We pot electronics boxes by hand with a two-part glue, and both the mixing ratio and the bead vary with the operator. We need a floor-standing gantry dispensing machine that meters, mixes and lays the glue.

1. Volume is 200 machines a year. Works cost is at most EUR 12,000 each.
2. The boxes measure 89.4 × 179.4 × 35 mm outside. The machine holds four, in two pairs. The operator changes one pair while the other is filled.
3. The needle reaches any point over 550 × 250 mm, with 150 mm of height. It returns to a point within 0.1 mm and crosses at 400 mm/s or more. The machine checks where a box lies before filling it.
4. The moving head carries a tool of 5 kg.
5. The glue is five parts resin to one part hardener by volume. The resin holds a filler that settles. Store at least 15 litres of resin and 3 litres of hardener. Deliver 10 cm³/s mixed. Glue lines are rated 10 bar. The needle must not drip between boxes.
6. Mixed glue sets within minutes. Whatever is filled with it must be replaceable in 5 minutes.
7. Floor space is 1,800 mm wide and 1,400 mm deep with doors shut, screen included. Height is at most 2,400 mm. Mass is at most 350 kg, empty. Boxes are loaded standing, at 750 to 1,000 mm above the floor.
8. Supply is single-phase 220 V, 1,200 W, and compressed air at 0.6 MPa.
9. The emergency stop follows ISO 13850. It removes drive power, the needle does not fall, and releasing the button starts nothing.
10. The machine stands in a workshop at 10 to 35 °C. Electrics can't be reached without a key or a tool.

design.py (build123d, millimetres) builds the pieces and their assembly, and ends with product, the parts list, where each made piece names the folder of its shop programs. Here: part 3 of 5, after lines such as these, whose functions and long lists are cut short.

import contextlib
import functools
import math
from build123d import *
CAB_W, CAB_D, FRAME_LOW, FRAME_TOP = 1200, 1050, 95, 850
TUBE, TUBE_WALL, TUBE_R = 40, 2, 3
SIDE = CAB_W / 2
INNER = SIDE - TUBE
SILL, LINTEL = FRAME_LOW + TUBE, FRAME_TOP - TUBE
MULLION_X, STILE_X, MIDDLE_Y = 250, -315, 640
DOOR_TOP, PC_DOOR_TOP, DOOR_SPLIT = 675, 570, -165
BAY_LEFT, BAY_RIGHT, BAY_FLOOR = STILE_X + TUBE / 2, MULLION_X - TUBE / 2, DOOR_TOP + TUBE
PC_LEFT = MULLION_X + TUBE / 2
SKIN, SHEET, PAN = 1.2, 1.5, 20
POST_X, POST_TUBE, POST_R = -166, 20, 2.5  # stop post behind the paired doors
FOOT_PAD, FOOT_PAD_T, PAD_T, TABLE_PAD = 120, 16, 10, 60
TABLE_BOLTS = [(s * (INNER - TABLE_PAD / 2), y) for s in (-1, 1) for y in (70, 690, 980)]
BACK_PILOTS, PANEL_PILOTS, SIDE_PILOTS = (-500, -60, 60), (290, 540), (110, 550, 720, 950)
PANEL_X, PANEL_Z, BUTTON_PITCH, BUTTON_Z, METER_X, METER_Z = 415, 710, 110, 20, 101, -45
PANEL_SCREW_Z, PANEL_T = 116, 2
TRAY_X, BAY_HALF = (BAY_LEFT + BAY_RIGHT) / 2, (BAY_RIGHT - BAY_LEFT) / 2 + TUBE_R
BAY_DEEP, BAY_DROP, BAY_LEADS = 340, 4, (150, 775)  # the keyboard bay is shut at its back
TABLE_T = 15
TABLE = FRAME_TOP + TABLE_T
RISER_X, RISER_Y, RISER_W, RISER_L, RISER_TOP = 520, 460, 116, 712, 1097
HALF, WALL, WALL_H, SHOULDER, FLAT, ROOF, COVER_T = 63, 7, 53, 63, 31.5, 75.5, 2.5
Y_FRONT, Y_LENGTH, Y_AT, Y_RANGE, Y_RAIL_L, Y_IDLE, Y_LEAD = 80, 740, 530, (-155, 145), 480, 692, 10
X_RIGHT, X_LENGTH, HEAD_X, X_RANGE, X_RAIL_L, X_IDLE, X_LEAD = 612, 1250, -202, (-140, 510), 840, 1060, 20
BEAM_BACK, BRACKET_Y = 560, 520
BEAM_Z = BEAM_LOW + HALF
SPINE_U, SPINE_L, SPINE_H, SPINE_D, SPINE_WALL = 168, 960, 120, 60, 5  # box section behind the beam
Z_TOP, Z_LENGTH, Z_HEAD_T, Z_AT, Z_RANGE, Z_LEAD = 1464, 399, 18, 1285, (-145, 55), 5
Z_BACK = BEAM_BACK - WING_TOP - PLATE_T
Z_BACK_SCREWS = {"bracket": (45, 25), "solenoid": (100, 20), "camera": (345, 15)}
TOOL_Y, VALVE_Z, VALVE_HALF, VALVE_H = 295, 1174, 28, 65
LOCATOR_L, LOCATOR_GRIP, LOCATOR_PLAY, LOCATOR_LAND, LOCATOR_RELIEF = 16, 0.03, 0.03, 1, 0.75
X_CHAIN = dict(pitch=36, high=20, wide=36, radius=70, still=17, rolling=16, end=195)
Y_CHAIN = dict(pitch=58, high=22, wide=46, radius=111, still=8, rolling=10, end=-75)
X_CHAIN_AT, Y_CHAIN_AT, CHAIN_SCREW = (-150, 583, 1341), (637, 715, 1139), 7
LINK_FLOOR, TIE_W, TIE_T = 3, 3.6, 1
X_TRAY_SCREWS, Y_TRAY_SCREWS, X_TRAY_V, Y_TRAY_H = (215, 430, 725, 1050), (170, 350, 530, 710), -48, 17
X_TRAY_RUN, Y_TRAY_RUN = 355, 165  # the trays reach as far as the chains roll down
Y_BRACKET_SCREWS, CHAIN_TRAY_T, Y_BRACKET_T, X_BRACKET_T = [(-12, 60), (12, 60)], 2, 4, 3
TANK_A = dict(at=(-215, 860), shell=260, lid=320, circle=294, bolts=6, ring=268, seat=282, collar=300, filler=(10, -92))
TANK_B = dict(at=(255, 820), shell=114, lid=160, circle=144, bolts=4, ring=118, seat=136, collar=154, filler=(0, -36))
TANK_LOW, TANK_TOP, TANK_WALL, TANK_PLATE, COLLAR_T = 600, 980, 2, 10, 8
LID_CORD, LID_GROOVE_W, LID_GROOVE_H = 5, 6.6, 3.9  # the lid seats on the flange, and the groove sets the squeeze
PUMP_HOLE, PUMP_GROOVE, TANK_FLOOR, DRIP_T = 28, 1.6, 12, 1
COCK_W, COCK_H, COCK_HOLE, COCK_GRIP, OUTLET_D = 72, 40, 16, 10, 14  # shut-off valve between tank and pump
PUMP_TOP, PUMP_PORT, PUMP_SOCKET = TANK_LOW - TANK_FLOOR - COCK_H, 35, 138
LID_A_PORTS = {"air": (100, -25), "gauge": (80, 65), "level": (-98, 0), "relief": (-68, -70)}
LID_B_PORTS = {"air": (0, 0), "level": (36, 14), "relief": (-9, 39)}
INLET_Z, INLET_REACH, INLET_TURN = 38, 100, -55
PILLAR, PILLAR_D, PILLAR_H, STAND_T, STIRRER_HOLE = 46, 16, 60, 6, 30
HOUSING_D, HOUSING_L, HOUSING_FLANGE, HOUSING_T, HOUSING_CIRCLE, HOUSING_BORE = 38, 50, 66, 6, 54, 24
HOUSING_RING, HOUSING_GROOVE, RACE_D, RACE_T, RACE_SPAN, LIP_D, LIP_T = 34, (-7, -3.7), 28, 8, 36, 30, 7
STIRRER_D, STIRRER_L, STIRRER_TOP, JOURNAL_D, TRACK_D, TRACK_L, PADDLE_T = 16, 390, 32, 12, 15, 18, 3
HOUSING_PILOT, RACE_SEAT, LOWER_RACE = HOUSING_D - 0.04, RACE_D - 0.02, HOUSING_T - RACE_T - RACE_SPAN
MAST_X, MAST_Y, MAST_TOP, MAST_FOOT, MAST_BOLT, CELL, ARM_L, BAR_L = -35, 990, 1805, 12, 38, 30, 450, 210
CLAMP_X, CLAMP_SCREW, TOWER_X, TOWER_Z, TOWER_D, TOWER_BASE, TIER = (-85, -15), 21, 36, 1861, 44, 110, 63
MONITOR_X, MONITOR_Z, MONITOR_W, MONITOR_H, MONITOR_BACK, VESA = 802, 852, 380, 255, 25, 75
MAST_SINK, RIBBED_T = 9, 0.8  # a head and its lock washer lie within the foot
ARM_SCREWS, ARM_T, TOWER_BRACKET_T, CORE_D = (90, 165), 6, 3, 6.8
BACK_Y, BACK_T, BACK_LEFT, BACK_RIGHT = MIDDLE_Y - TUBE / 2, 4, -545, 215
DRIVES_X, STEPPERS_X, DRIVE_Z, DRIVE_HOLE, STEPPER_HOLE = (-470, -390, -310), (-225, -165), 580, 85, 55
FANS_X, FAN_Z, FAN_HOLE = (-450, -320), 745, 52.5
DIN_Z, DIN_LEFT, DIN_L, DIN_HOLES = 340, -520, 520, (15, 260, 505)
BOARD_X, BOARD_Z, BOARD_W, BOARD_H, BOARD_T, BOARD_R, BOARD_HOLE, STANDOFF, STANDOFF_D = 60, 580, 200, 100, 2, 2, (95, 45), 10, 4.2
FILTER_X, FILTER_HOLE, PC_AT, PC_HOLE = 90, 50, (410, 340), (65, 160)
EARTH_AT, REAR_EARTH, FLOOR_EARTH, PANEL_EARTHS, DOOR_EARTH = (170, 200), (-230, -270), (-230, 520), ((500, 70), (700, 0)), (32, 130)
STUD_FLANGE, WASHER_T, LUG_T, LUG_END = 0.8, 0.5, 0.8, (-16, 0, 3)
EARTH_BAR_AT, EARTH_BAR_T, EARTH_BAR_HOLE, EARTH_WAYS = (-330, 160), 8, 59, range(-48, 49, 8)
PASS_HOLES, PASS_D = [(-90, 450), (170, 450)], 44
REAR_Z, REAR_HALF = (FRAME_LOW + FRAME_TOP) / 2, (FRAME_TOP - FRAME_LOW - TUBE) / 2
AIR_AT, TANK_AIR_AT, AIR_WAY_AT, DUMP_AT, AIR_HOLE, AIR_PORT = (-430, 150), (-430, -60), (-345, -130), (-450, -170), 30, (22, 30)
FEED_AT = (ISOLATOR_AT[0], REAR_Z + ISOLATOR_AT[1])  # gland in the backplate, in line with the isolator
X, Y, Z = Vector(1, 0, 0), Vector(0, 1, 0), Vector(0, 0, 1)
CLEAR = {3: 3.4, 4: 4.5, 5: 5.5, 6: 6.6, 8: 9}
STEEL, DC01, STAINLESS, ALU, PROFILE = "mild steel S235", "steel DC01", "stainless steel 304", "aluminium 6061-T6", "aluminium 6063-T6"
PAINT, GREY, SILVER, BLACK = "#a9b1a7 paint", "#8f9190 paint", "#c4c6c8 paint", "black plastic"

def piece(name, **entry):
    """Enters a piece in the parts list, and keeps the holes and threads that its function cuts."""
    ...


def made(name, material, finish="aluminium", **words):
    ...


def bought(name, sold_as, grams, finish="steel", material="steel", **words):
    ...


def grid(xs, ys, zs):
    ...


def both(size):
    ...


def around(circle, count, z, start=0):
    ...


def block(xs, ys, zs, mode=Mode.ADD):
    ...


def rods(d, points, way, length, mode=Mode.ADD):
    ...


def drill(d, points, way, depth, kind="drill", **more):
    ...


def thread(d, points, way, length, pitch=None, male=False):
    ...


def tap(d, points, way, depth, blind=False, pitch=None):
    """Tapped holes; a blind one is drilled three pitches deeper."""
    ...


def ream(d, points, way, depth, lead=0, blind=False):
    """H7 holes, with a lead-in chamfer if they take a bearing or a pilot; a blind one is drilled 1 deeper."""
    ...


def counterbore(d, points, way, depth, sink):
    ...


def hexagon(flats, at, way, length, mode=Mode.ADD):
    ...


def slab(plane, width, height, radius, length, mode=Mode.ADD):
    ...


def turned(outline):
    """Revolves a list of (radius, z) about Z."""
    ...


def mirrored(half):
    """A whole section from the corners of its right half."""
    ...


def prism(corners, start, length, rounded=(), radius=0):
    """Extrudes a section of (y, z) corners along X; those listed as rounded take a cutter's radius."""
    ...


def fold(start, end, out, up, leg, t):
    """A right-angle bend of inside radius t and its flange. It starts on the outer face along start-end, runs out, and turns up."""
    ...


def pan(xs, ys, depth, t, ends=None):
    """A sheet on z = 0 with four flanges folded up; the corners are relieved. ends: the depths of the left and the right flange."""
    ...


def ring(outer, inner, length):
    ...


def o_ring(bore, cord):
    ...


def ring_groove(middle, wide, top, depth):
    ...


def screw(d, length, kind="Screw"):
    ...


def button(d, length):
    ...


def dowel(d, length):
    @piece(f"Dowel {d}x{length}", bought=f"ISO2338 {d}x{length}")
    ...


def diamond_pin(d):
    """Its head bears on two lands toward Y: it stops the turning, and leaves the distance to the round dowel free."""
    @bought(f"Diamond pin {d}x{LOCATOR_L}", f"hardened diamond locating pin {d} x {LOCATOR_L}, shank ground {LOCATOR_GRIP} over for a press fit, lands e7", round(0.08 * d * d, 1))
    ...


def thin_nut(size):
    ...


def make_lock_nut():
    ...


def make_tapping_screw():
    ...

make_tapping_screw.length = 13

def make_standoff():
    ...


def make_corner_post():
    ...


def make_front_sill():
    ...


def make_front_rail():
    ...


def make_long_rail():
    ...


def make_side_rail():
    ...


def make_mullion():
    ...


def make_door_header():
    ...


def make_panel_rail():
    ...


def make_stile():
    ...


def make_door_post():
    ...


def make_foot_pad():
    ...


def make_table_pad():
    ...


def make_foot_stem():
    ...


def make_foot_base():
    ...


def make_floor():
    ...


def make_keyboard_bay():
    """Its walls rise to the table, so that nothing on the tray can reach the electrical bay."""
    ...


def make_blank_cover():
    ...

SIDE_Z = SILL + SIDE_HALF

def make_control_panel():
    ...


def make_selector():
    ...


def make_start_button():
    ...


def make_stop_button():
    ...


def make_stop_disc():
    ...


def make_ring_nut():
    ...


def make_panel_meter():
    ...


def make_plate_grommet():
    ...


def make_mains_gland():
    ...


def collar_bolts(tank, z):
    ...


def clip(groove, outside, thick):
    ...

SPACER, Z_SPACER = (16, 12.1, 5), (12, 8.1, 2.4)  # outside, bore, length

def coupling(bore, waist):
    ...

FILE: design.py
# ---------------------------------------------------------------- energy chains

def chain_link(chain, end=False):
    """A link along X from its eyes to its pins; Z points into the loop."""
    pitch, high, half, t = chain["pitch"], chain["high"], chain["wide"] / 2, 2.2
    bar = (high / 2 + 2, pitch - high / 2 - 2)
    with BuildPart() as part:
        for s in (-1, 1):
            block((0, bar[1]), (s * half, s * (half - t)), both(high / 2))
            rods(high, [(0, s * half, 0)], -s * Y, t)
            block((bar[0], pitch), (s * (half - t - 0.2), s * (half - 2 * t - 0.2)), both(high / 2))
            rods(high, [(pitch, s * (half - t - 0.2), 0)], -s * Y, t)
            block(bar, (s * half, s * (half - 2 * t)), both(high / 2))
            rods(6, [(pitch, s * half, 0)], -s * Y, 2 * t)
            drill(6.2, [(0, s * half, 0)], -s * Y, t)
            block(bar, both(half), (s * high / 2, s * (high / 2 - 2)))
        if end:
            block((bar[0] - 10, bar[1] + 10), both(half - 6), (TIE_T + 0.2 - high / 2, LINK_FLOOR - high / 2))  # tongue for a cable tie
            drill(CLEAR[4], grid([pitch / 2], both(CHAIN_SCREW), [-high / 2]), Z, LINK_FLOOR)
            drill(8.5, grid([pitch / 2], both(CHAIN_SCREW), [high / 2]), -Z, 2)
    return part.part


@bought("X link", "energy chain 16 x 26, R70", 8, BLACK, "PA6-GF30")
def make_x_link():
    return chain_link(X_CHAIN)


@bought("X end link", "energy chain 16 x 26, R70", 8, BLACK, "PA6-GF30")
def make_x_end_link():
    return chain_link(X_CHAIN, True)


@bought("Y link", "energy chain 18 x 36, R110", 19, BLACK, "PA6-GF30")
def make_y_link():
    return chain_link(Y_CHAIN)


@bought("Y end link", "energy chain 18 x 36, R110", 19, BLACK, "PA6-GF30")
def make_y_end_link():
    return chain_link(Y_CHAIN, True)


def cable_tie(chain):
    """Straps the cables to an end link's tongue."""
    half, low = chain["wide"] / 2 - 6, TIE_T + 0.2 - chain["high"] / 2
    with BuildPart() as part:
        block(both(TIE_W / 2), both(half + TIE_T), (low - TIE_T, 6.5 + TIE_T))
        block(both(TIE_W / 2), both(half), (low, 6.5), Mode.SUBTRACT)
    return part.part


@bought("X cable tie", "cable tie 3.6 x 100", 0.5, BLACK, "PA6")
def make_x_cable_tie():
    return cable_tie(X_CHAIN)


@bought("Y cable tie", "cable tie 3.6 x 140", 0.7, BLACK, "PA6")
def make_y_cable_tie():
    return cable_tie(Y_CHAIN)


def anchor(chain):
    """How far behind the first rolling pin the fixed end is screwed down."""
    return (chain["still"] + 0.5) * chain["pitch"]


@made("Y chain tray", DC01, "#6c6c6c paint")
def make_y_chain_tray():
    """Origin: on the Y base's right wall, under the first rolling pin, on the tray's floor."""
    t, wide, front = CHAIN_TRAY_T, 83, -anchor(Y_CHAIN) - 42
    level = Y_CHAIN_AT[2] - Y_CHAIN["high"] / 2 - RISER_TOP
    with BuildPart() as part:
        block((2 * t, wide - 2 * t), (front, Y_TRAY_RUN), (-t, 0))
        fold((2 * t, front, 0), (2 * t, Y_FRONT + Y_LENGTH - Y_CHAIN_AT[1], 0), -X, -Z, 24, t)
        fold((wide - 2 * t, front, -t), (wide - 2 * t, Y_TRAY_RUN, -t), X, Z, 34, t)
        drill(CLEAR[4], [(0, Y_FRONT + u - Y_CHAIN_AT[1], Y_TRAY_H - level) for u in Y_TRAY_SCREWS], X, t)
        drill(CLEAR[4], [(Y_CHAIN_AT[0] - RISER_X - HALF + s, -anchor(Y_CHAIN), 0) for s in both(CHAIN_SCREW)], -Z, t)
    return part.part


@made("X chain tray", DC01, SILVER)
def make_x_chain_tray():
    """Origin: on the beam's back, under the first rolling pin, on the tray's floor."""
    t, level = CHAIN_TRAY_T, X_CHAIN_AT[2] - X_CHAIN["high"] / 2 - BEAM_Z
    with BuildPart() as part:
        block((-X_TRAY_RUN, anchor(X_CHAIN) + 22), (2 * t, SPINE_D - t), (-t, 0))
        fold((-X_TRAY_RUN, SPINE_D - t, 0), (X_RIGHT - SPINE_U - X_CHAIN_AT[0], SPINE_D - t, 0), Y, -Z, 34, t)
        drill(CLEAR[4], [(X_RIGHT - u - X_CHAIN_AT[0], SPINE_D, -X_TRAY_V - level) for u in X_TRAY_SCREWS], Y, t)
        drill(CLEAR[4], [(anchor(X_CHAIN), X_CHAIN_AT[1] - BEAM_BACK + s, 0) for s in both(CHAIN_SCREW)], -Z, t)
    return part.part


def chain_top(chain, at):
    return at[2] + 2 * chain["radius"] + chain["high"] / 2


@made("Y chain bracket", STEEL, GREY)
def make_y_chain_bracket():
    """Origin: on the beam's right end, at its back and its centre line."""
    t, top, leg = Y_BRACKET_T, chain_top(Y_CHAIN, Y_CHAIN_AT) - BEAM_Z, (-72, -49)
    link = Y_CHAIN_AT[1] + Y_CHAIN["end"] - Y_CHAIN["pitch"] / 2 - BEAM_BACK
    with BuildPart() as part:
        block((2 * t, 50), (leg[0], link + 14), (top, top + t))
        fold((2 * t, leg[0], top + t), (2 * t, leg[1], top + t), -X, -Z, top + t + 24, t)
        drill(CLEAR[5], [(0, -w, -v) for v, w in Y_BRACKET_SCREWS], X, t)
        drill(CLEAR[4], [(Y_CHAIN_AT[0] - X_RIGHT + s, link, top) for s in both(CHAIN_SCREW)], Z, t)
    return part.part


@made("X chain bracket", "aluminium 5052-H32", SILVER)
def make_x_chain_bracket():
    """Origin: on the back of the Z module, at its top and its centre line."""
    t, top, (u, v) = X_BRACKET_T, chain_top(X_CHAIN, X_CHAIN_AT) - Z_TOP, Z_BACK_SCREWS["bracket"]
    link, row = X_CHAIN_AT[0] - X_CHAIN["end"] + X_CHAIN["pitch"] / 2 - HEAD_X, X_CHAIN_AT[1] - Z_BACK
    with BuildPart() as part:
        with BuildSketch(Plane.XY.offset(top)):
            Polygon((-35, 2 * t), (35, 2 * t), (35, row + 18), (link - 8, row + 18), (link - 8, row - 18), (-35, row - 45), align=None)
        extrude(amount=t, dir=Z)
        fold((-35, 2 * t, top + t), (35, 2 * t, top + t), -Y, -Z, top + t + u + 14, t)
        drill(CLEAR[4], grid(both(v), [0], [-u]), Y, t)
        drill(CLEAR[4], [(link, row + s, top) for s in both(CHAIN_SCREW)], Z, t)
    return part.part


# ---------------------------------------------------------------- tanks

SHELL_H = TANK_TOP - TANK_LOW


@made("Resin shell", STAINLESS, "stainless steel")
def make_resin_shell():
    return ring(TANK_A["shell"], TANK_A["shell"] - 2 * TANK_WALL, SHELL_H)


@made("Hardener shell", STAINLESS, "stainless steel")
def make_hardener_shell():
    return ring(TANK_B["shell"], TANK_B["shell"] - 2 * TANK_WALL, SHELL_H)


def pump_holes(z):
    return grid(both(PUMP_HOLE), both(PUMP_HOLE), [z])


def cock_holes(z):
    return grid(both(COCK_HOLE), both(COCK_HOLE), [z])


def tank_bottom(tank):
    with BuildPart() as part:
        rods(tank["shell"], [(0, 0, 0)], Z, TANK_FLOOR)
        drill(OUTLET_D, [(0, 0, 0)], Z, TANK_FLOOR)
        tap(5, cock_holes(0), Z, 7.5, blind=True)
    return part.part


def tank_ring(tank, outer, thick, d, holes, grooved=False):
    with BuildPart() as part:
        with BuildSketch():
            Circle(outer / 2)
            Circle(tank["shell"] / 2 + 0.2, mode=Mode.SUBTRACT)
        extrude(amount=thick)
        tap(d, holes, Z, thick)
        if grooved:
            ring_groove(tank["ring"] + LID_CORD, LID_GROOVE_W, thick, LID_GROOVE_H)
    return part.part


def lid_bolts(tank, z):
    return around(tank["circle"], tank["bolts"], z, 15)


def tank_lid(tank, ports):
    rods(tank["lid"], [(0, 0, 0)], Z, TANK_PLATE)
    drill(CLEAR[8], lid_bolts(tank, 0), Z, TANK_PLATE)
    tap(16, [(*p, TANK_PLATE) for p in ports], -Z, TANK_PLATE, pitch=1.5)
    tap(24, [(*tank["filler"], TANK_PLATE)], -Z, TANK_PLATE, pitch=1.5)


@made("Resin bottom", STAINLESS, "stainless steel")
def make_resin_bottom():
    return tank_bottom(TANK_A)


@made("Hardener bottom", STAINLESS, "stainless steel")
def make_hardener_bottom():
    return tank_bottom(TANK_B)


@made("Resin collar", STAINLESS, "stainless steel")
def make_resin_collar():
    return tank_ring(TANK_A, TANK_A["collar"], COLLAR_T, 6, collar_bolts(TANK_A, 0))


@made("Hardener collar", STAINLESS, "stainless steel")
def make_hardener_collar():
    return tank_ring(TANK_B, TANK_B["collar"], COLLAR_T, 6, collar_bolts(TANK_B, 0))


@made("Resin flange", STAINLESS, "stainless steel")
def make_resin_flange():
    return tank_ring(TANK_A, TANK_A["lid"], TANK_PLATE, 8, lid_bolts(TANK_A, 0), True)


@made("Hardener flange", STAINLESS, "stainless steel")
def make_hardener_flange():
    return tank_ring(TANK_B, TANK_B["lid"], TANK_PLATE, 8, lid_bolts(TANK_B, 0), True)


@piece("Resin lid ring", bought=f"ORING {TANK_A['ring']}x{LID_CORD}", material="rubber EPDM")
def make_resin_lid_ring():
    return o_ring(TANK_A["ring"], LID_CORD)


@piece("Hardener lid ring", bought=f"ORING {TANK_B['ring']}x{LID_CORD}", material="rubber EPDM")
def make_hardener_lid_ring():
    return o_ring(TANK_B["ring"], LID_CORD)


def housing_holes(z):
    return around(HOUSING_CIRCLE, 4, z, 45)


def pillars(z):
    return around(2 * PILLAR, 4, z)


@made("Resin lid", STAINLESS, "stainless steel")
def make_resin_lid():
    with BuildPart() as part:
        tank_lid(TANK_A, LID_A_PORTS.values())
        ream(HOUSING_D, [(0, 0, TANK_PLATE)], -Z, TANK_PLATE, lead=1)  # pilot of the bearing housing
        tap(4, housing_holes(TANK_PLATE), -Z, 5.5, blind=True)
    return part.part


@made("Hardener lid", STAINLESS, "stainless steel")
def make_hardener_lid():
    with BuildPart() as part:
        tank_lid(TANK_B, LID_B_PORTS.values())
    return part.part


@bought("Filler plug", "screw plug DIN 908 M24 x 1.5 with captive seal", 60, "stainless steel", "stainless steel")
def make_filler_plug():
    with BuildPart() as part:
        turned([(0, -14), (12, -14), (12, 0), (14.5, 0), (14.5, 4), (0, 4)])
        hexagon(12, (0, 0, 4), -Z, 7.5, Mode.SUBTRACT)
        thread(24, [(0, 0, 0)], -Z, 14, pitch=1.5, male=True)
    return part.part


def lid_spigot():
    """An ISO 9974 stud end, M16 x 1.5, with its seal captive under the hexagon."""
    rods(16, [(0, 0, 0)], -Z, TANK_PLATE - 1)
    hexagon(22, (0, 0, 0), Z, 10)
    thread(16, [(0, 0, 0)], -Z, TANK_PLATE - 1, pitch=1.5, male=True)


INLET = "tank air inlet with union nut, venting ball valve and desiccant cartridge"

@bought("Inlet nipple", "union nipple M16 x 1.5 to M22 x 1.5 with captive seals", 45, "#77786f paint", "brass")
def make_inlet_nipple():
    """It is screwed in alone; the stem is then stood on it, aimed, and held by its nut."""
    with BuildPart() as part:
        lid_spigot()
        rods(22, [(0, 0, 10)], Z, 10)
        drill(8, [(0, 0, -9)], Z, 29)
        thread(22, [(0, 0, 20)], -Z, 10, pitch=1.5, male=True)
    return part.part


@bought("Inlet nut", INLET, 30, "#77786f paint", "brass")
def make_inlet_nut():
    with BuildPart() as part:
        hexagon(27, (0, 0, 12), Z, 13)
        tap(22, [(0, 0, 12)], Z, 10.5, pitch=1.5)
        drill(16.4, [(0, 0, 25)], -Z, 2.5)
    return part.part


@bought("Inlet stem", INLET, 380, "#77786f paint", "brass")
def make_inlet_stem():
    with BuildPart() as part:
        turned([(0, 20), (10, 20), (10, 22.5), (8, 22.5), (8, 26), (11, 26), (11, 128), (0, 128)])
        hexagon(34, (0, 0, 26), Z, 34)
        rods(20, [(0, 0, INLET_Z)], X, INLET_REACH)
        hexagon(30, (28, 0, INLET_Z), X, 46)
        rods(12, [(51, 0, INLET_Z)], Z, 28)
        with Locations(Location((70, 0, INLET_Z + 36), (0, -28, 0))):
            Box(52, 14, 4)
        drill(8, [(0, 0, 20)], Z, 108)
        drill(8, [(0, 0, INLET_Z)], X, INLET_REACH)
    return part.part


@bought("Dryer cartridge", INLET, 90, "#b9bb8c plastic", "PC")
def make_dryer_cartridge():
    with BuildPart() as part:
        turned([(0, 128), (13, 128), (19, 138), (19, 218), (15, 224), (0, 224)])
    return part.part


@bought("Pressure sensor", "pressure sensor 24 V with swivelling terminal head", 380, "#3b3a3c paint", "aluminium")
def make_pressure_sensor():
    with BuildPart() as part:
        lid_spigot()
        rods(22, [(0, 0, 10)], Z, 116)
        rods(72, [(-40, 0, 158)], X, 95)
        fillet(part.edges().filter_by(GeomType.CIRCLE).filter_by(lambda e: e.radius > 30), 8)
    return part.part


@bought("Level sensor", "capacitive level sensor 24 V, probe 300", 320, "#25251f paint", "stainless steel")
def make_level_sensor():
    with BuildPart() as part:
        lid_spigot()
        turned([(0, -300), (4, -300), (4, 10), (14, 10), (14, 55), (20, 60), (20, 118), (0, 118)])
    return part.part


@bought("Level switch", "capacitive level switch 24 V PNP, probe 340", 190, "stainless steel", "stainless steel")
def make_level_switch():
    with BuildPart() as part:
        lid_spigot()
        turned([(0, -340), (4, -340), (4, 10), (9, 10), (9, 28), (0, 28)])
    return part.part


@bought("Relief valve", "air relief valve 0.07 MPa with venting knob", 120, "#5a5a54 paint", "brass")
def make_relief_valve():
    with BuildPart() as part:
        lid_spigot()
        turned([(0, 10), (9, 10), (9, 60), (13, 64), (13, 115), (6, 124), (0, 124)])
    return part.part


@made("Stand pillar", STAINLESS, "stainless steel")
def make_stand_pillar():
    with BuildPart() as part:
        rods(PILLAR_D, [(0, 0, 0)], Z, PILLAR_H)
        tap(6, [(0, 0, PILLAR_H)], -Z, 12, blind=True)
    return part.part


def stirrer_holes(z):
    return grid(both(STIRRER_HOLE), both(STIRRER_HOLE), [z])


@made("Stand plate", STAINLESS, "stainless steel")
def make_stand_plate():
    with BuildPart() as part:
        rods(2 * PILLAR + 22, [(0, 0, 0)], Z, STAND_T)
        drill(34, [(0, 0, 0)], Z, STAND_T)
        drill(CLEAR[6], pillars(0) + stirrer_holes(0), Z, STAND_T)
    return part.part


STIRRER = "gear motor 24 V 25 W, 60 rpm, 3 Nm"


@bought("Stirrer motor", STIRRER, 2200, "#30322c paint")
def make_stirrer_motor():
    with BuildPart() as part:
        slab(Plane.XY, 78, 78, 6, 60)
        rods(76, [(0, 0, 60)], Z, 105)
        chamfer(part.edges().group_by(Axis.Z)[-1], 5)
        drill(14.2, [(0, 0, 0)], Z, 8)
        drill(30.4, [(0, 0, 8)], Z, 10)
        tap(6, stirrer_holes(0), Z, 14)
    return part.part


@bought("Stirrer output", STIRRER, 100)
def make_stirrer_output():
    with BuildPart() as part:
        turned([(0, -30), (7, -30), (7, 8.1), (15, 8.1), (15, 17.9), (0, 17.9)])
    return part.part


@bought("Stirrer coupling", "Oldham clamp coupling 32 x 34, bores 14 and 12, 4.5 Nm", 60, "aluminium", "aluminium")
def make_stirrer_coupling():
    return coupling(JOURNAL_D, 31)


@made("Stirrer housing", "stainless steel 303", "stainless steel")
def make_stirrer_housing():
    """It hangs through the lid with a bearing at each end. The tank's pressure pushes the lip seal up against its shoulder."""
    r, low, (a, b) = HOUSING_PILOT / 2, -HOUSING_L, HOUSING_GROOVE
    with BuildPart() as part:
        turned([(0, low), (r - 0.5, low), (r, low + 0.5), (r, a), (HOUSING_RING / 2, a), (HOUSING_RING / 2, b), (r, b), (r, 0),
                (HOUSING_FLANGE / 2, 0), (HOUSING_FLANGE / 2, HOUSING_T), (0, HOUSING_T)])
        drill(HOUSING_BORE, [(0, 0, HOUSING_T)], -Z, HOUSING_T + HOUSING_L)
        ream(RACE_SEAT, [(0, 0, HOUSING_T)], -Z, RACE_T, lead=0.5)
        ream(RACE_SEAT, [(0, 0, low)], Z, LOWER_RACE + RACE_T - low)
        ream(LIP_D, [(0, 0, low)], Z, LIP_T, lead=0.5)
        drill(CLEAR[4], housing_holes(HOUSING_T), -Z, HOUSING_T)
    return part.part


@piece("Housing ring", bought=f"ORING {HOUSING_RING}x2.5", material="rubber EPDM")
def make_housing_ring():
    return o_ring(HOUSING_RING, 2.5)


@piece("Stirrer outer ring", bought="BEARING 6001")
def make_stirrer_outer_ring():
    return ring(RACE_D, 17.3, RACE_T)


@piece("Stirrer inner ring", bought="BEARING 6001")
def make_stirrer_inner_ring():
    return ring(17.1, JOURNAL_D, RACE_T)


CLIP_Z, CLIP_GROOVE, CLIP_GROOVE_W, CLIP_T = HOUSING_T + SPACER[2], 10, 1.3, 1.2


@piece("Stirrer clip", bought=f"DIN6799 {CLIP_GROOVE}")
def make_stirrer_clip():
    return clip(CLIP_GROOVE, 20, CLIP_T)


@made("Stirrer shaft", STAINLESS, "stainless steel")
def make_stirrer_shaft():
    """It hangs on the upper bearing by its clip, and its shoulder meets the lower one. z = 0 is the top of the lid."""
    r, top, low, track = JOURNAL_D / 2, STIRRER_TOP, STIRRER_TOP - STIRRER_L, LOWER_RACE - TRACK_L
    with BuildPart() as part:
        turned([(0, top), (r - 1, top), (r, top - 1), (r, CLIP_Z + CLIP_GROOVE_W), (CLIP_GROOVE / 2, CLIP_Z + CLIP_GROOVE_W), (CLIP_GROOVE / 2, CLIP_Z), (r, CLIP_Z),
                (r, LOWER_RACE), (TRACK_D / 2 - 0.5, LOWER_RACE), (TRACK_D / 2, LOWER_RACE - 1.5), (TRACK_D / 2, track), (STIRRER_D / 2, track - 1),
                (STIRRER_D / 2, low), (0, low)])
    return part.part


@made("Paddle", STAINLESS, "stainless steel")
def make_paddle():
    with BuildPart() as part:
        slab(Plane.XY, 170, 36, 8, PADDLE_T)
    return part.part


@bought("Stirrer seal", "pressure lip seal 15 x 30 x 7", 6, "black rubber", "rubber FKM")
def make_stirrer_seal():
    return ring(LIP_D + 0.2, TRACK_D - 0.2, LIP_T)


COCK = "compact flanged ball valve DN14 with lever"


@bought("Tank valve", COCK, 1150, "stainless steel", "stainless steel")
def make_tank_valve():
    """It stays on the tank and keeps it shut while the pump is off. Its top is on z = 0."""
    centre = (0, 0, -COCK_H / 2)
    with BuildPart() as part:
        slab(Plane.XY, COCK_W, COCK_W, 8, -COCK_H)
        drill(OUTLET_D, [(0, 0, 0)], -Z, COCK_H)
        with Locations(centre):
            Sphere(12.05, mode=Mode.SUBTRACT)
        drill(8.1, [centre], Y, COCK_W / 2)
        counterbore(5, cock_holes(-COCK_H), Z, COCK_H, COCK_H - COCK_GRIP)
        tap(5, pump_holes(-COCK_H), Z, 12)
        ring_groove(20.7, 2.7, 0, PUMP_GROOVE)
    return part.part


@bought("Tank valve ball", COCK, 70, "stainless steel", "stainless steel")
def make_tank_valve_ball():
    with BuildPart() as part:
        Sphere(12)
        rods(8, [(0, 0, 0)], Y, COCK_W / 2 + 8)
        block(both(7), (COCK_W / 2 + 4, COCK_W / 2 + 8), (-42, 7))
        drill(OUTLET_D, [(0, 0, 12)], -Z, 24)
    return part.part


PUMP = "metering gear pump 3 cm3 with 10 bar bypass valve and 24 V 2 A stepper motor, 1.2 Nm"


@bought("Metering pump", PUMP, 2350, "dark grey paint")
def make_metering_pump():
    with BuildPart() as part:
        slab(Plane.XY, COCK_W, COCK_W, 8, -10)
        block(both(22), both(COCK_W / 2), (-60, -10))
        slab(Plane.XY.offset(-60), 44, 60, 5, -110)
        hexagon(17, (0, -COCK_W / 2, -PUMP_PORT), -Y, 12)  # cap of the bypass, which leads back to the inlet
        drill(CLEAR[5], pump_holes(0), -Z, 10)
        drill(OUTLET_D, [(0, 0, 0)], -Z, 25)
        drill(6, [(0, COCK_W / 2, -PUMP_PORT)], -Y, 20)
        tap(10, [(0, COCK_W / 2, -PUMP_PORT)], -Y, 7.5, pitch=1)
        tap(10, [(-22, 24, -PUMP_PORT)], X, 10, pitch=1)
        drill(4, [(-22, 24, -PUMP_PORT)], X, 22)
        drill(8.2, [(0, 0, -25)], -Z, 60)
        drill(30.4, [(0, 0, -85)], -Z, 60)
        ring_groove(20.7, 2.7, 0, PUMP_GROOVE)
    return part.part


@bought("Pump rotor", PUMP, 330)
def make_pump_rotor():
    with BuildPart() as part:
        turned([(0, -30.1), (4, -30.1), (4, -85.1), (15, -85.1), (15, -144.9), (0, -144.9)])
    return part.part


@bought("Line switch", "pressure switch 8 bar 24 V NC, M10 x 1 with captive seal", 70, "stainless steel", "stainless steel")
def make_line_switch():
    with BuildPart() as part:
        turned([(0, -8), (5, -8), (5, 12), (10, 12), (10, 42), (0, 42)])
        hexagon(19, (0, 0, 0), Z, 12)
        thread(10, [(0, 0, 0)], -Z, 8, pitch=1, male=True)
    return part.part


@piece("Pump ring", bought="ORING 18x2", material="rubber EPDM")
def make_pump_ring():
    return o_ring(18, 2)


@made("Drip tray", STAINLESS, "stainless steel")
def make_drip_tray():
    with BuildPart() as part:
        pan(both(370), both(140), 120, DRIP_T)  # holds both tanks; the corners are sealed with silicone
    return part.part


# ---------------------------------------------------------------- mast, tower and monitor

def slotted_section(across, high):
    """Outline and holes of a 30 series profile with 8 mm slots, across x high cells."""
    slot = [(-4, 0), (-4, 2.5), (-8, 2.5), (-8, 5), (-4, 9), (4, 9), (8, 5), (8, 2.5), (4, 2.5), (4, 0)]
    centres = lambda n: [(k - (n - 1) / 2) * CELL for k in range(n)]
    outline = []
    for side, (cells, depth) in enumerate([(across, high), (high, across)] * 2):
        run, level = cells * CELL / 2, -depth * CELL / 2
        edge = [(1.5 - run, level), *[(c + a, level + b) for c in centres(cells) for a, b in slot], (run - 1.5, level)]
        for _ in range(side):
            edge = [(-b, a) for a, b in edge]
        outline += edge
    voids = []
    if across == high == 2:
        voids = [[(-4, -27), (4, -27), (4, -9), (9, -4), (27, -4), (27, 4), (9, 4), (4, 9), (4, 27), (-4, 27), (-4, 9), (-9, 4), (-27, 4), (-27, -4), (-9, -4), (-4, -9)]]
    elif across == 2:
        voids = [[(-4, -12), (4, -12), (4, -6), (8, -2), (8, 2), (4, 6), (4, 12), (-4, 12), (-4, 6), (-8, 2), (-8, -2), (-4, -6)]]
    return outline, voids, [(a, b) for a in centres(across) for b in centres(high)]


def slotted(across, high, length):
    outline, voids, cores = slotted_section(across, high)
    with BuildSketch(Plane.YZ) as section:
        Polygon(*outline, align=None)
        for void in voids:
            Polygon(*void, align=None, mode=Mode.SUBTRACT)
        with Locations(*cores):
            Circle(CORE_D / 2, mode=Mode.SUBTRACT)
    extrude(section.sketch, length, dir=X)
    return cores


MAST_L = MAST_TOP - TABLE - MAST_FOOT


@made("Mast", PROFILE)
def make_mast():
    with BuildPart() as part:
        cores = slotted(2, 2, MAST_L)
        tap(8, [(0, *c) for c in cores], X, 22)
        tap(8, [(MAST_L, *c) for c in cores], -X, 22)
    return part.part


@made("Mast arm", PROFILE)
def make_mast_arm():
    with BuildPart() as part:
        cores = slotted(2, 1, ARM_L)
        tap(8, [(0, *c) for c in cores], X, 22)
        drill(8.5, grid((ARM_L - CELL / 2, ARM_L - 1.5 * CELL), both(CELL / 2), [CELL / 2]), -Z, CELL)
    return part.part


@made("Cross bar", PROFILE)
def make_cross_bar():
    with BuildPart() as part:
        slotted(1, 1, BAR_L)
        holes = grid((BAR_L / 2 - CELL / 2, BAR_L / 2 + CELL / 2), [-CELL / 2], [0])
        drill(8.5, holes, Y, CELL)
        drill(13.5, holes, Y, 9.5)
    return part.part


@bought("Profile cap", "end cap 30 x 30", 3, BLACK, "PA6")
def make_profile_cap():
    with BuildPart() as part:
        slab(Plane.XY, CELL, CELL, 2, 4)
        rods(6.85, [(0, 0, 0)], -Z, 10)  # the pin is ribbed
    return part.part


@bought("Slot nut", "slot nut 8, M5", 4, "zinc steel")
def make_slot_nut():
    with BuildPart() as part:
        prism(mirrored([(3.8, -0.5), (3.8, -2.5), (7.5, -2.5), (7.5, -4.8), (4, -8.3)]), -8, 16)
        tap(5, [(0, 0, 0)], -Z, 9)
    return part.part


@bought("Hose clamp", "hose clamp block for 10 mm, one screw", 10, "#c9cbcc plastic", "PP")
def make_hose_clamp():
    with BuildPart() as part:
        slab(Plane(origin=(CLAMP_SCREW / 2, 0, 0)), CLAMP_SCREW + 20, 26, 3, 22)
        drill(10, [(0, -13, 12)], Y, 26)
        block((0, CLAMP_SCREW + 10), both(13), (11.7, 12.3), Mode.SUBTRACT)
        counterbore(5, [(CLAMP_SCREW, 0, 22)], -Z, 22, 5)
    return part.part


@made("Mast foot", ALU)
def make_mast_foot():
    with BuildPart() as part:
        slab(Plane.XY, 2 * MAST_BOLT + 14, 2 * MAST_BOLT + 14, 5, MAST_FOOT)
        counterbore(8, grid(both(CELL / 2), both(CELL / 2), [0]), Z, MAST_FOOT, MAST_SINK)
        drill(CLEAR[6], grid(both(MAST_BOLT), both(MAST_BOLT), [0]), Z, MAST_FOOT)
    return part.part


@made("Tower bracket", STEEL, GREY)
def make_tower_bracket():
    t, rise, reach = TOWER_BRACKET_T, TOWER_Z - MAST_TOP - CELL, TOWER_X - MAST_X
    with BuildPart() as part:
        block((-28, 32), both(28), (0, t))
        fold((32, -28, 0), (32, 28, 0), X, Z, rise - 2 * t, t)
        fold((32 + t, -28, rise - 2 * t), (32 + t, 28, rise - 2 * t), Z, X, reach - 7, t)
        drill(CLEAR[8], grid(both(CELL / 2), both(CELL / 2), [0]), Z, t)
        drill(16.5, [(reach, 0, rise)], -Z, t)
    return part.part


TOWER = "signal tower lamp 24 V 3 W, three tiers, with buzzer"


@bought("Tower base", TOWER, 210, "#aaa6a2 plastic", "ABS")
def make_tower_base():
    with BuildPart() as part:
        rods(TOWER_D, [(0, 0, 0)], Z, TOWER_BASE)
        rods(20, [(0, 0, TOWER_BASE)], Z, 3 * TIER)
        rods(TOWER_D, grid([0], [0], [TOWER_BASE + k * TIER - 7 for k in (1, 2, 3)]), Z, 7)
        rods(16, [(0, 0, 0)], -Z, 16)
        drill(8, [(0, 0, -16)], Z, 10)
        drill(14, [(0, -TOWER_D / 2, 40)], Y, 3)
        thread(16, [(0, 0, 0)], -Z, 16, pitch=1.5, male=True)
    return part.part


@bought("Green tier", TOWER, 30, "#2b8a68 plastic", "PC")
def make_green_tier():
    return ring(TOWER_D - 2, 20, TIER - 7)


@bought("Amber tier", TOWER, 30, "#e0701f plastic", "PC")
def make_amber_tier():
    return ring(TOWER_D - 2, 20, TIER - 7)


@bought("Red tier", TOWER, 30, "#c8242e plastic", "PC")
def make_red_tier():
    return ring(TOWER_D - 2, 20, TIER - 7)


ARM_Z = TABLE - TABLE_T / 2


@made("Monitor arm", STEEL, GREY)
def make_monitor_arm():
    """Origin: on the cabinet's right side, at the monitor's back and its centre height."""
    t, reach = ARM_T, MONITOR_X - SIDE
    with BuildPart() as part:
        block((2 * t, reach + 50), (0, t), both(50))
        fold((2 * t, 0, -40), (2 * t, 0, 50), -X, Y, ARM_SCREWS[1] + 20 - MONITOR_BACK, t)
        drill(CLEAR[6], grid([0], [y - MONITOR_BACK for y in ARM_SCREWS], [ARM_Z - MONITOR_Z]), X, t)
        drill(CLEAR[4] + 0.5, grid((reach - VESA / 2, reach + VESA / 2), [0], both(VESA / 2)), Y, t)  # VESA 75
    return part.part


@bought("Monitor", "15.6 inch monitor 220 V 15 W", 2100, "#1d1e1b plastic", "ABS")
def make_monitor():
    with BuildPart() as part:
        slab(Plane.XZ.offset(22), MONITOR_W, MONITOR_H, 7, 23)
        chamfer(part.edges().group_by(Axis.Y)[0], 2)
        slab(Plane.XZ, 250, 170, 15, 22)
        block(both(MONITOR_W / 2 - 14), (-45, -42.5), (22 - MONITOR_H / 2, MONITOR_H / 2 - 14), Mode.SUBTRACT)
        tap(4, grid(both(VESA / 2), [0], both(VESA / 2)), -Y, 9)
    return part.part


# ---------------------------------------------------------------- electrical bay: X to the right, Y up, Z out of the backplate

def pairs(xs, z, spread):
    return [(x, z + s) for x in xs for s in both(spread)]


def corners(x, z, dx, dz):
    return [(x + a, z + b) for a in both(dx) for b in both(dz)]


DRIVE_HOLES, STEPPER_HOLES = pairs(DRIVES_X, DRIVE_Z, DRIVE_HOLE), pairs(STEPPERS_X, DRIVE_Z, STEPPER_HOLE)
FAN_HOLES = [p for x in FANS_X for p in corners(x, FAN_Z, FAN_HOLE, FAN_HOLE)]
RAIL_HOLES = [(DIN_LEFT + x, DIN_Z) for x in DIN_HOLES]
FILTER_HOLES = pairs([FILTER_X], DIN_Z, FILTER_HOLE)
BAR_HOLES = [(EARTH_BAR_AT[0] + s, EARTH_BAR_AT[1]) for s in both(EARTH_BAR_HOLE)]
BOARD_MOUNTS = grid((-BOARD_HOLE[0], 0, BOARD_HOLE[0]), both(BOARD_HOLE[1]), [0])
BOARD_HOLES = [(BOARD_X + x, BOARD_Z + y) for x, y, _ in BOARD_MOUNTS]


@made("Backplate", STEEL, "zinc steel")
def make_backplate():
    t, low = BACK_T, SILL + SHEET
    with BuildPart() as part:
        block((BACK_LEFT, BACK_RIGHT), (low + 2 * t, FRAME_TOP - 8), (-t, 0))
        fold((BACK_LEFT, low + 2 * t, -t), (BACK_RIGHT, low + 2 * t, -t), -Y, Z, 32, t)
        drill(5, grid(BACK_PILOTS, [LINTEL + TUBE / 2], [0]), -Z, t)
        drill(5, grid(BACK_PILOTS, [low], [TUBE / 2 - t]), Y, t)
        tap(4, [(*p, 0) for p in DRIVE_HOLES + STEPPER_HOLES + FAN_HOLES + RAIL_HOLES + FILTER_HOLES + BAR_HOLES + [EARTH_AT]], -Z, t)
        drill(STANDOFF_D, [(*p, 0) for p in BOARD_HOLES], -Z, t)
        drill(114, grid(FANS_X, [FAN_Z], [0]), -Z, t)
        drill(PASS_D, [(*p, 0) for p in PASS_HOLES], -Z, t)
        drill(16.2, [(*FEED_AT, 0)], -Z, t)
    return part.part


def flanged_box(wide, high, deep, hole):
    """A case with a mounting tab above and below."""
    block(both(wide / 2), both(high / 2), (0, deep))
    block(both(min(wide / 2, 12)), both(hole + 6), (0, 2))
    drill(CLEAR[4], grid([0], both(hole), [0]), Z, 2)


@bought("Servo drive", "AC servo drive 220 V 400 W, 2.8 A, 8.4 A peak, with quick stop and safe torque off", 950, "#35383c plastic", "ABS")
def make_servo_drive():
    with BuildPart() as part:
        flanged_box(55, 155, 140, DRIVE_HOLE)
        block((-22, -10), (-65, 20), (140, 150))
        block((5, 20), (-60, -35), (140, 150))
        block((5, 20), (-20, 30), (140, 150))
        block((-22, -10), (28, 42), (140, 150))
        block((-20, 20), (48, 66), (139, 140), Mode.SUBTRACT)
        with Locations((27.5, 0, 45)), GridLocations(1, 10, 1, 14):
            Box(16, 6, 70, mode=Mode.SUBTRACT)
    return part.part


@bought("Stepper driver", "stepper driver 24 V 3 A", 260, BLACK, "aluminium")
def make_stepper_driver():
    with BuildPart() as part:
        flanged_box(34, 96, 70, STEPPER_HOLE)
        block(both(6), (-42, -8), (70, 80))
        block(both(6), (12, 42), (70, 80))
    return part.part


@bought("Mains filter", "mains filter 250 V 10 A", 300, "zinc steel")
def make_mains_filter():
    with BuildPart() as part:
        flanged_box(50, 85, 40, FILTER_HOLE)
    return part.part


@bought("Fan", "fan 120 x 25, 24 V 3 W, with guard", 160, BLACK, "PBT-GF30")
def make_fan():
    with BuildPart() as part:
        slab(Plane.XY, 120, 120, 6, 25)
        drill(114, [(0, 0, 0)], Z, 25)
        rods(42, [(0, 0, 2)], Z, 23)
        with Locations((0, 0, 24)):
            with PolarLocations(0, 2, angular_range=180):
                Box(116, 3, 2)
        with Locations((0, 0, 12)), PolarLocations(37, 7):
            Box(36, 24, 1.5, rotation=(35, 0, 0))
        with BuildSketch(Plane.XY.offset(23)):
            for radius in (50, 41, 32):
                Circle(radius)
                Circle(radius - 1.5, mode=Mode.SUBTRACT)
        extrude(amount=2)
        drill(CLEAR[4], grid(both(FAN_HOLE), both(FAN_HOLE), [0]), Z, 25)
    return part.part


@bought("DIN rail", "top-hat rail 35 x 7.5, EN 60715", 170, "zinc steel")
def make_din_rail():
    with BuildPart() as part:
        prism(mirrored([(13.5, 0), (13.5, 6.5), (17.5, 6.5), (17.5, 7.5), (12.5, 7.5), (12.5, 1)]), 0, DIN_L)
        drill(CLEAR[4], grid(DIN_HOLES, [0], [0]), Z, 1)
    return part.part


def din_device(wide, high, deep, poles):
    """A case that clips over the top-hat rail, with a row of terminals above and below."""
    with BuildPart() as part:
        block(both(wide / 2), both(high / 2), (3, deep - 18))
        block(both(wide / 2), both(23), (3, deep))
        block(both(wide / 2), both(16.9), (3, 7.5), Mode.SUBTRACT)
        block(both(wide / 2), both(17.5), (6.5, 7.5), Mode.SUBTRACT)
        drill(5, grid([(k - (poles - 1) / 2) * wide / poles for k in range(poles)], both(high / 2 - 8), [deep - 18]), -Z, 5)
    return part.part


@bought("Terminal block", "terminal block 12 ways with earth, 250 V 20 A, rail clip", 130, "#9a9c9e plastic", "PA6")
def make_terminal_block():
    return din_device(78, 70, 50, 12)


@bought("Breaker", "circuit breaker with fuse function, 2 poles C10 230 V, rail clip", 220, "white plastic", "PA6")
def make_breaker():
    return din_device(36, 82, 76, 2)


@bought("Contactor", "contactor 12 A, four poles and a mirror contact, coil 24 V, rail clip", 350, "#55585c plastic", "PA6")
def make_contactor():
    return din_device(45, 78, 92, 4)


@bought("Safety relay", "two-channel safety relay 24 V with monitored reset and contacts delayed by 0.2 s, rail clip", 320, "#e3c21c plastic", "PA6")
def make_safety_relay():
    return din_device(45, 100, 118, 6)


@bought("Power supply", "power supply 230 V to 24 V 10 A, rail clip", 1000, "aluminium", "aluminium")
def make_power_supply():
    return din_device(63, 125, 120, 6)


@bought("Fuse block", "fuse terminal block 24 V, four ways: 5 A, 5 A, 1 A and 1 A, rail clip", 70, "#9a9c9e plastic", "PA6")
def make_fuse_block():
    return din_device(32, 74, 58, 4)


@made("Interface board", "FR4", "green plastic")
def make_interface_board():
    with BuildPart() as part:
        slab(Plane.XY, BOARD_W, BOARD_H, BOARD_R, BOARD_T)
        drill(3.2, BOARD_MOUNTS, Z, BOARD_T)
    return part.part


@bought("Computer", "industrial PC 220 V 150 W with motion card", 7500, "#2c2d30 paint")
def make_computer():
    with BuildPart() as part:
        slab(Plane.XY, 170, 380, 4, 340)
        with Locations((0, -190, 90)), GridLocations(10, 1, 13, 1):
            Box(4, 4, 120, mode=Mode.SUBTRACT)
        block(both(73), (-190, -188), (270, 312), Mode.SUBTRACT)
        tap(4, grid(both(PC_HOLE[0]), both(PC_HOLE[1]), [0]), Z, 9)
    return part.part


@bought("Earth bar", "brass earth bar, 13 ways", 68, "brass", "brass")
def make_earth_bar():
    with BuildPart() as part:
        block(both(EARTH_BAR_HOLE + 5), both(4.5), (0, EARTH_BAR_T))
        drill(CLEAR[4], grid(both(EARTH_BAR_HOLE), [0], [0]), Z, EARTH_BAR_T)
        drill(4, grid(EARTH_WAYS, [0], [EARTH_BAR_T]), -Z, 5)
    return part.part


@bought("Earth stud", "earthing weld stud M4 x 10 with flange", 2)
def make_earth_stud():
    with BuildPart() as part:
        turned([(0, 0), (6, 0), (6, STUD_FLANGE), (2, STUD_FLANGE), (2, 10), (0, 10)])
        thread(4, [(0, 0, STUD_FLANGE)], Z, 10 - STUD_FLANGE, male=True)
    return part.part


@bought("Lock washer", "serrated lock washer DIN 6798 A 4.3", 0.2, "zinc steel")
def make_lock_washer():
    return ring(8, 4.3, WASHER_T)


@bought("Ribbed lock washer", "ribbed lock washer for socket heads, 8.4 x 13 x 0.8", 0.5, "zinc steel")
def make_ribbed_lock_washer():
    return ring(13, 8.4, RIBBED_T)


@bought("Earth lug", "crimp ring terminal M4 for the earth wire", 1, "brass", "brass")
def make_earth_lug():
    with BuildPart() as part:
        rods(8, [(0, 0, 0)], Z, LUG_T)
        block((LUG_END[0], 0), both(2), (0, LUG_T))
        rods(4.6, [(LUG_END[0], 0, LUG_END[2] - WASHER_T)], X, 8)
        drill(4.3, [(0, 0, 0)], Z, LUG_T)
    return part.part


@bought("Mains plug", "mains plug 250 V 10 A with earth", 45, BLACK, "PVC")
def make_mains_plug():
    with BuildPart() as part:
        slab(Plane.XY, 40, 36, 8, 24)
        for y, z in ((-7, 8), (7, 8), (0, 18)):
            block((20, 38), (y - 0.8, y + 0.8), (z - 3, z + 3))
    return part.part


def regulator():
    """A body with a port on each side, the knob above and the gauge in front."""
    half, level = AIR_PORT
    block(both(AIR_HOLE + 8), both(10), (0, 2))
    block(both(half), both(20), (0, 52))
    rods(30, [(0, 20, level)], Y, 45)
    rods(38, [(0, 0, 52)], Z, 18)
    drill(CLEAR[4], grid(both(AIR_HOLE), [0], [0]), Z, 2)


@bought("Air unit", "air filter-regulator with venting shut-off and gauge", 380, "#b8babc paint", "aluminium")
def make_air_unit():
    with BuildPart() as part:
        regulator()
        rods(36, [(0, -20, AIR_PORT[1])], -Y, 80)
    return part.part


@bought("Tank regulator", "low-pressure air regulator 0.02 to 0.2 MPa with gauge", 260, "#b8babc paint", "aluminium")
def make_tank_regulator():
    with BuildPart() as part:
        regulator()
    return part.part


# ---------------------------------------------------------------- putting it together

BODIES, JOINS, JOINTS, COUPLES, LOOPS, STOPS, DRIVES, CABLES, ORDER = {"frame": []}, [], [], [], [], [], [], [], [[]]


def neat(vector):
    return [round(c, 4) + 0 for c in vector]


def stand(point, z_dir=Z, x_dir=None):
    return Location(Plane(origin=point, x_dir=x_dir, z_dir=z_dir))


def join(kind, first, *others):
    JOINS.extend([first, other, kind] for other in others)


class Site:
    """A frame of reference on one body. Pieces are put there in the order of assembly."""

    def __init__(self, body, frame=Location()):
        self.body, self.frame = body, frame
        BODIES.setdefault(body, [])

    def at(self, place):
        return Site(self.body, self.frame * (place if isinstance(place, Location) else Location(place)))

    def on(self, body):
        return Site(body, self.frame)

    def point(self, p=(0, 0, 0)):
        return neat((self.frame * Location(tuple(p))).position)

    def way(self, v):
        return neat(Vector(self.point(v)) - self.frame.position)

    def put(self, make, *places, come=Z, travel=100, along=False, **words):
        """One step; with along, the copies join the step before. Returns their names."""
        names = []
        for place in places or [(0, 0, 0)]:
            make.places.append(self.at(place).frame)
            names.append(f"{make.title}-{len(make.places)}")
        BODIES[self.body] += names
        if along:
            ORDER[-1][-1]["put"] += names
        else:
            ORDER[-1].append({"put": list(names), **(words or {"from": self.way(come), "travel": travel})})
        return names if len(names) > 1 else names[0]

    def screws(self, make, points, way, *further):
        """Screws driven along way; further: the moves that bring them to their holes, from there outward."""
        places, out = [stand(p, -way) for p in points], -way * (make.length + 15)
        if further:
            return self.put(make, *places, path=[self.way(move) for move in (out, *further)])
        return self.put(make, *places, come=-way, travel=out.length)

    def locked_screws(self, make, points, way, *further):
        """Screws that clamp too little to keep their preload: each has a lock washer under its head."""
        washer, thick = {4: (make_lock_washer, WASHER_T), 8: (make_ribbed_lock_washer, RIBBED_T)}[make.d]
        self.put(washer, *[stand(p, -way) for p in points], path=[self.way(move) for move in (-way * (make.length + 15), *further)])
        return self.screws(make, [Vector(p) - way * thick for p in points], way, *further)

    def locators(self, d, points, into, out=Z, come=None):
        """A round dowel and a diamond pin, whose lands stand across the line between them. They stand half out of the face that the points lie on."""
        a, b = (Vector(p) - LOCATOR_L / 2 * out for p in points)
        for make, p in ((dowel(d, LOCATOR_L), a), (diamond_pin(d), b)):
            join("press", self.put(make, stand(p, out, b - a), come=come or out, travel=LOCATOR_L + 10), into)

    @contextlib.contextmanager
    def aside(self, name, come, travel, *further):
        """What is put inside this block is built on the bench and brought in as one."""
        ORDER.append([])
        yield
        steps = ORDER.pop()
        way_in = {"path": [self.way(move) for move in (come * travel, *further)]} if further else {"from": self.way(come), "travel": travel}
        ORDER[-1] += [{"group": name, "steps": steps}, {"put": ["@" + name], **way_in}]

    def joint(self, name, kind, moves, at, axis, **words):
        JOINTS.append({"name": name, "type": kind, "on": self.body, "moves": moves, "at": self.point(at), "axis": self.way(axis), **words})
        return self.on(moves)

    def via(self, p, heading):
        return [self.body, self.point(p), self.way(Vector(heading).normalized())]

    def drape(self, *points):
        """A cable's way in a smooth curve through the points."""
        p = [Vector(q) for q in points]
        return [self.via(q, p[min(k + 1, len(p) - 1)] - p[max(k - 1, 0)]) for k, q in enumerate(p)]

    def run(self, *points, radius=22):
        """A cable's way in straight runs with round corners."""
        p = [Vector(q) for q in points]
        p = [q for q, before in zip(p, [None, *p]) if before is None or (q - before).length > 0.5]
        way = [self.via(p[0], p[1] - p[0])]
        for a, b, c in zip(p, p[1:], p[2:]):
            cut = min(radius, (b - a).length * 0.48, (c - b).length * 0.48)
            way += [self.via(b - (b - a).normalized() * cut, b - a), self.via(b + (c - b).normalized() * cut, c - b)]
        return way + [self.via(p[-1], p[-1] - p[-2])]


def copies(make):
    return [place * make() for place in make.places]


FRAME = Site("frame")
BEAM, HEAD, TOOL = (FRAME.on(body) for body in ("beam", "head", "tool"))
Y_AXIS = FRAME.at(stand((RISER_X, Y_FRONT, RISER_TOP), Z, Y))
X_AXIS = BEAM.at(stand((X_RIGHT, BEAM_BACK, BEAM_Z), -Y, -X))
Z_AXIS = HEAD.at(stand((HEAD_X, Z_BACK, Z_TOP), -Y, -Z))
VALVE = TOOL.at((HEAD_X, TOOL_Y, VALVE_Z))
BACK = FRAME.at(stand((0, BACK_Y - BACK_T, 0), -Y, X))
PANEL = FRAME.at(stand((PANEL_X, TUBE, PANEL_Z), Y, X))
REAR, INLETS = (FRAME.at(stand((0, CAB_D + t, REAR_Z), -Y, X)) for t in (SKIN, SHEET))
SIDES = [FRAME.at(stand((s * SIDE, 0, SIDE_Z), -s * X, Y)) for s in (1, -1)]
X_RUN = BEAM.at(stand(X_CHAIN_AT, Z, -X))
Y_RUN = FRAME.at(stand(Y_CHAIN_AT, Z, Y))
DIN_AT = {"terminals": -450, "breaker": -370, "first": -310, "second": -258, "relay": -200, "supply": -125, "fuses": -55}
PLUG_AT = (HEAD_X + 140, 440, 1295)
LUGS = {}


def fit_earth(name, site, sheet=None):
    """An earth point, masked from the coat: a stud that is welded to a sheet, or a screw in a tapped hole."""
    if sheet:
        join("weld", site.put(make_earth_stud, travel=15), sheet)
        site = site.at((0, 0, STUD_FLANGE))
    site.put(make_lock_washer, travel=15)
    site.put(make_earth_lug, (0, 0, WASHER_T), travel=15)
    if sheet:
        site.put(make_lock_nut, (0, 0, WASHER_T + LUG_T), travel=15)
    else:
        site.screws(screw(4, 8), [(0, 0, WASHER_T + LUG_T)], -Z)
    LUGS[name] = site


def weld_frame():
    """The tubes are MIG welded in a jig, the sheets stitch welded."""
    mid, low, top = TUBE / 2, FRAME_LOW + TUBE / 2, FRAME_TOP - TUBE / 2
    edge, rear = SIDE - mid, CAB_D - mid
    upright_at = lambda x, y, z, inward=Y: stand((x, y, z), Z.cross(inward), Z)
    sill = FRAME.put(make_front_sill, (-INNER, mid, low))
    posts = {(s, y): FRAME.put(make_corner_post, upright_at(s * edge, y, FRAME_LOW, -s * X)) for s in (-1, 1) for y in (mid, rear)}
    join("weld", sill, posts[-1, mid], posts[1, mid])

    def side_rails(z):
        rails = [FRAME.put(make_side_rail, stand((s * edge, TUBE, z), s * Z, Y)) for s in (-1, 1)]
        for s, name in zip((-1, 1), rails):
            join("weld", name, posts[s, mid], posts[s, rear])
        back = FRAME.put(make_long_rail, (-INNER, rear, z))
        join("weld", back, posts[-1, rear], posts[1, rear])
        return rails, back

    lower, _ = side_rails(low)
    join("weld", FRAME.put(make_long_rail, stand((-INNER, BACK_Y - mid, low), -Y, X)), *lower)
    for (s, y), post in posts.items():
        turn = {(-1, mid): 0, (1, mid): 90, (1, rear): 180, (-1, rear): 270}[s, y]
        join("weld", FRAME.put(make_foot_pad, Location((s * edge, y, FRAME_LOW - FOOT_PAD_T), (0, 0, turn)), come=-Z), post)
    mullions = [FRAME.put(make_mullion, upright_at(s * edge, MIDDLE_Y, SILL, -s * X)) for s in (-1, 1)]
    mullion = FRAME.put(make_mullion, upright_at(MULLION_X, mid, SILL))
    door_post = FRAME.put(make_door_post, upright_at(POST_X, PAN + POST_TUBE / 2, SILL))
    join("weld", sill, mullion, door_post)
    for name, rail_name in zip(mullions, lower):
        join("weld", name, rail_name)
    join("weld", FRAME.put(make_floor, (0, 0, SILL), travel=800), sill, *lower)
    header = FRAME.put(make_door_header, (-INNER, mid, DOOR_TOP + mid), come=-Y)
    join("weld", header, posts[-1, mid], mullion, door_post)
    join("weld", FRAME.put(make_panel_rail, (PC_LEFT, mid, PC_DOOR_TOP + mid), come=-Y), mullion, posts[1, mid])
    stile = FRAME.put(make_stile, upright_at(STILE_X, mid, BAY_FLOOR))
    join("weld", stile, header)
    front = FRAME.put(make_front_rail, (-INNER, mid, top))
    join("weld", front, posts[-1, mid], posts[1, mid], mullion, stile)
    join("weld", FRAME.put(make_keyboard_bay, (TRAY_X, TUBE, BAY_FLOOR - BAY_DROP), come=Y), header, stile, mullion)
    join("weld", FRAME.put(make_blank_cover, stand((-INNER, 0, LINTEL), Y, X), come=-Y), header, front)
    upper, _ = side_rails(top)
    for name, rail_name in zip(mullions, upper):
        join("weld", name, rail_name)
    join("weld", FRAME.put(make_long_rail, stand((-INNER, MIDDLE_Y, top), -Z, X)), *upper)
    for x, y in TABLE_BOLTS:
        join("weld", FRAME.put(make_table_pad, (x, y, FRAME_TOP - PAD_T)), upper[x > 0])
    fit_earth("frame", FRAME.at((*FLOOR_EARTH, SILL + SHEET)), "Floor-1")
    for s, y in posts:
        with FRAME.aside(f"foot {len(make_foot_stem.places) + 1}", -Z, 60):
            FRAME.put(make_foot_base, (s * edge, y, 0))
            FRAME.put(make_foot_stem, (s * edge, y, 0), along=True)
            FRAME.put(thin_nut("M16"), (s * edge, y, FRAME_LOW - FOOT_PAD_T - 8), travel=60)

def fit_electrics():
    with BACK.aside("backplate", Z, 10, 800 * Y):
        plate = BACK.put(make_backplate)
        join("press", plate, *BACK.put(make_standoff, *[(*p, -BACK_T) for p in BOARD_HOLES], come=-Z, travel=30))  # they are clinched
        BACK.put(make_din_rail, (DIN_LEFT, DIN_Z, 0))
        BACK.locked_screws(button(4, 8), [(*p, 1) for p in RAIL_HOLES], -Z)
        for make, x in zip((make_terminal_block, make_breaker, make_contactor, make_contactor, make_safety_relay, make_power_supply, make_fuse_block), DIN_AT.values()):
            join("snap", BACK.put(make, (x, DIN_Z, 0)), "DIN rail-1")
        BACK.put(make_servo_drive, *grid(DRIVES_X, [DRIVE_Z], [0]))
        BACK.put(make_stepper_driver, *grid(STEPPERS_X, [DRIVE_Z], [0]))
        BACK.put(make_mains_filter, (FILTER_X, DIN_Z, 0))
        BACK.locked_screws(button(4, 8), [(*p, 2) for p in DRIVE_HOLES + STEPPER_HOLES + FILTER_HOLES], -Z)
        BACK.put(make_earth_bar, (*EARTH_BAR_AT, 0))
        BACK.screws(screw(4, 12), [(*p, EARTH_BAR_T) for p in BAR_HOLES], -Z)
        fit_earth("backplate", BACK.at((*EARTH_AT, 0)))
        BACK.put(make_fan, *grid(FANS_X, [FAN_Z], [0]))
        BACK.screws(screw(4, 30), [(*p, 25) for p in FAN_HOLES], -Z)
        BACK.put(make_interface_board, (BOARD_X, BOARD_Z, STANDOFF))
        BACK.screws(button(3, 8), [(*p, STANDOFF + BOARD_T) for p in BOARD_HOLES], -Z)
        join("snap", plate, *BACK.put(make_plate_grommet, *[(*p, -BACK_T) for p in PASS_HOLES], come=-Z, travel=20))
    BACK.put(make_mains_gland, (*FEED_AT, -BACK_T), come=-Z, travel=20)
    BACK.put(thin_nut("M16x1.5"), (*FEED_AT, 0), path=[BACK.way(40 * Z), BACK.way(300 * Y)])
    BACK.screws(make_tapping_screw, grid(BACK_PILOTS, [LINTEL + TUBE / 2], [0]), -Z)
    BACK.screws(make_tapping_screw, grid(BACK_PILOTS, [SILL + SHEET + BACK_T], [TUBE / 2 - BACK_T]), -Y, 190 * Z)
    computer = FRAME.at((*PC_AT, SILL + SHEET))
    computer.put(make_computer, travel=750)
    computer.locked_screws(screw(4, 8), grid(both(PC_HOLE[0]), both(PC_HOLE[1]), [-SHEET]), Z)
    join("rests", FRAME.put(make_drip_tray, (0, 850, SILL + SHEET), travel=750), "Floor-1")
    with PANEL.aside("control panel", Z, 100):
        panel = PANEL.put(make_control_panel)
        join("glue", PANEL.put(make_stop_disc, (BUTTON_PITCH, -BUTTON_Z, -1), come=-Z, travel=20), panel)
        for make, x in zip((make_selector, make_start_button, make_stop_button), (-BUTTON_PITCH, 0, BUTTON_PITCH)):
            PANEL.put(make, (x, -BUTTON_Z, 0), come=-Z)
            PANEL.put(make_ring_nut, (x, -BUTTON_Z, PANEL_T))
        join("snap", panel, *PANEL.put(make_panel_meter, *grid(both(METER_X), [-METER_Z], [0]), come=-Z))
    PANEL.screws(make_tapping_screw, grid([x - PANEL_X for x in PANEL_PILOTS], both(PANEL_SCREW_Z), [PANEL_T]), -Z, 90 * Z)
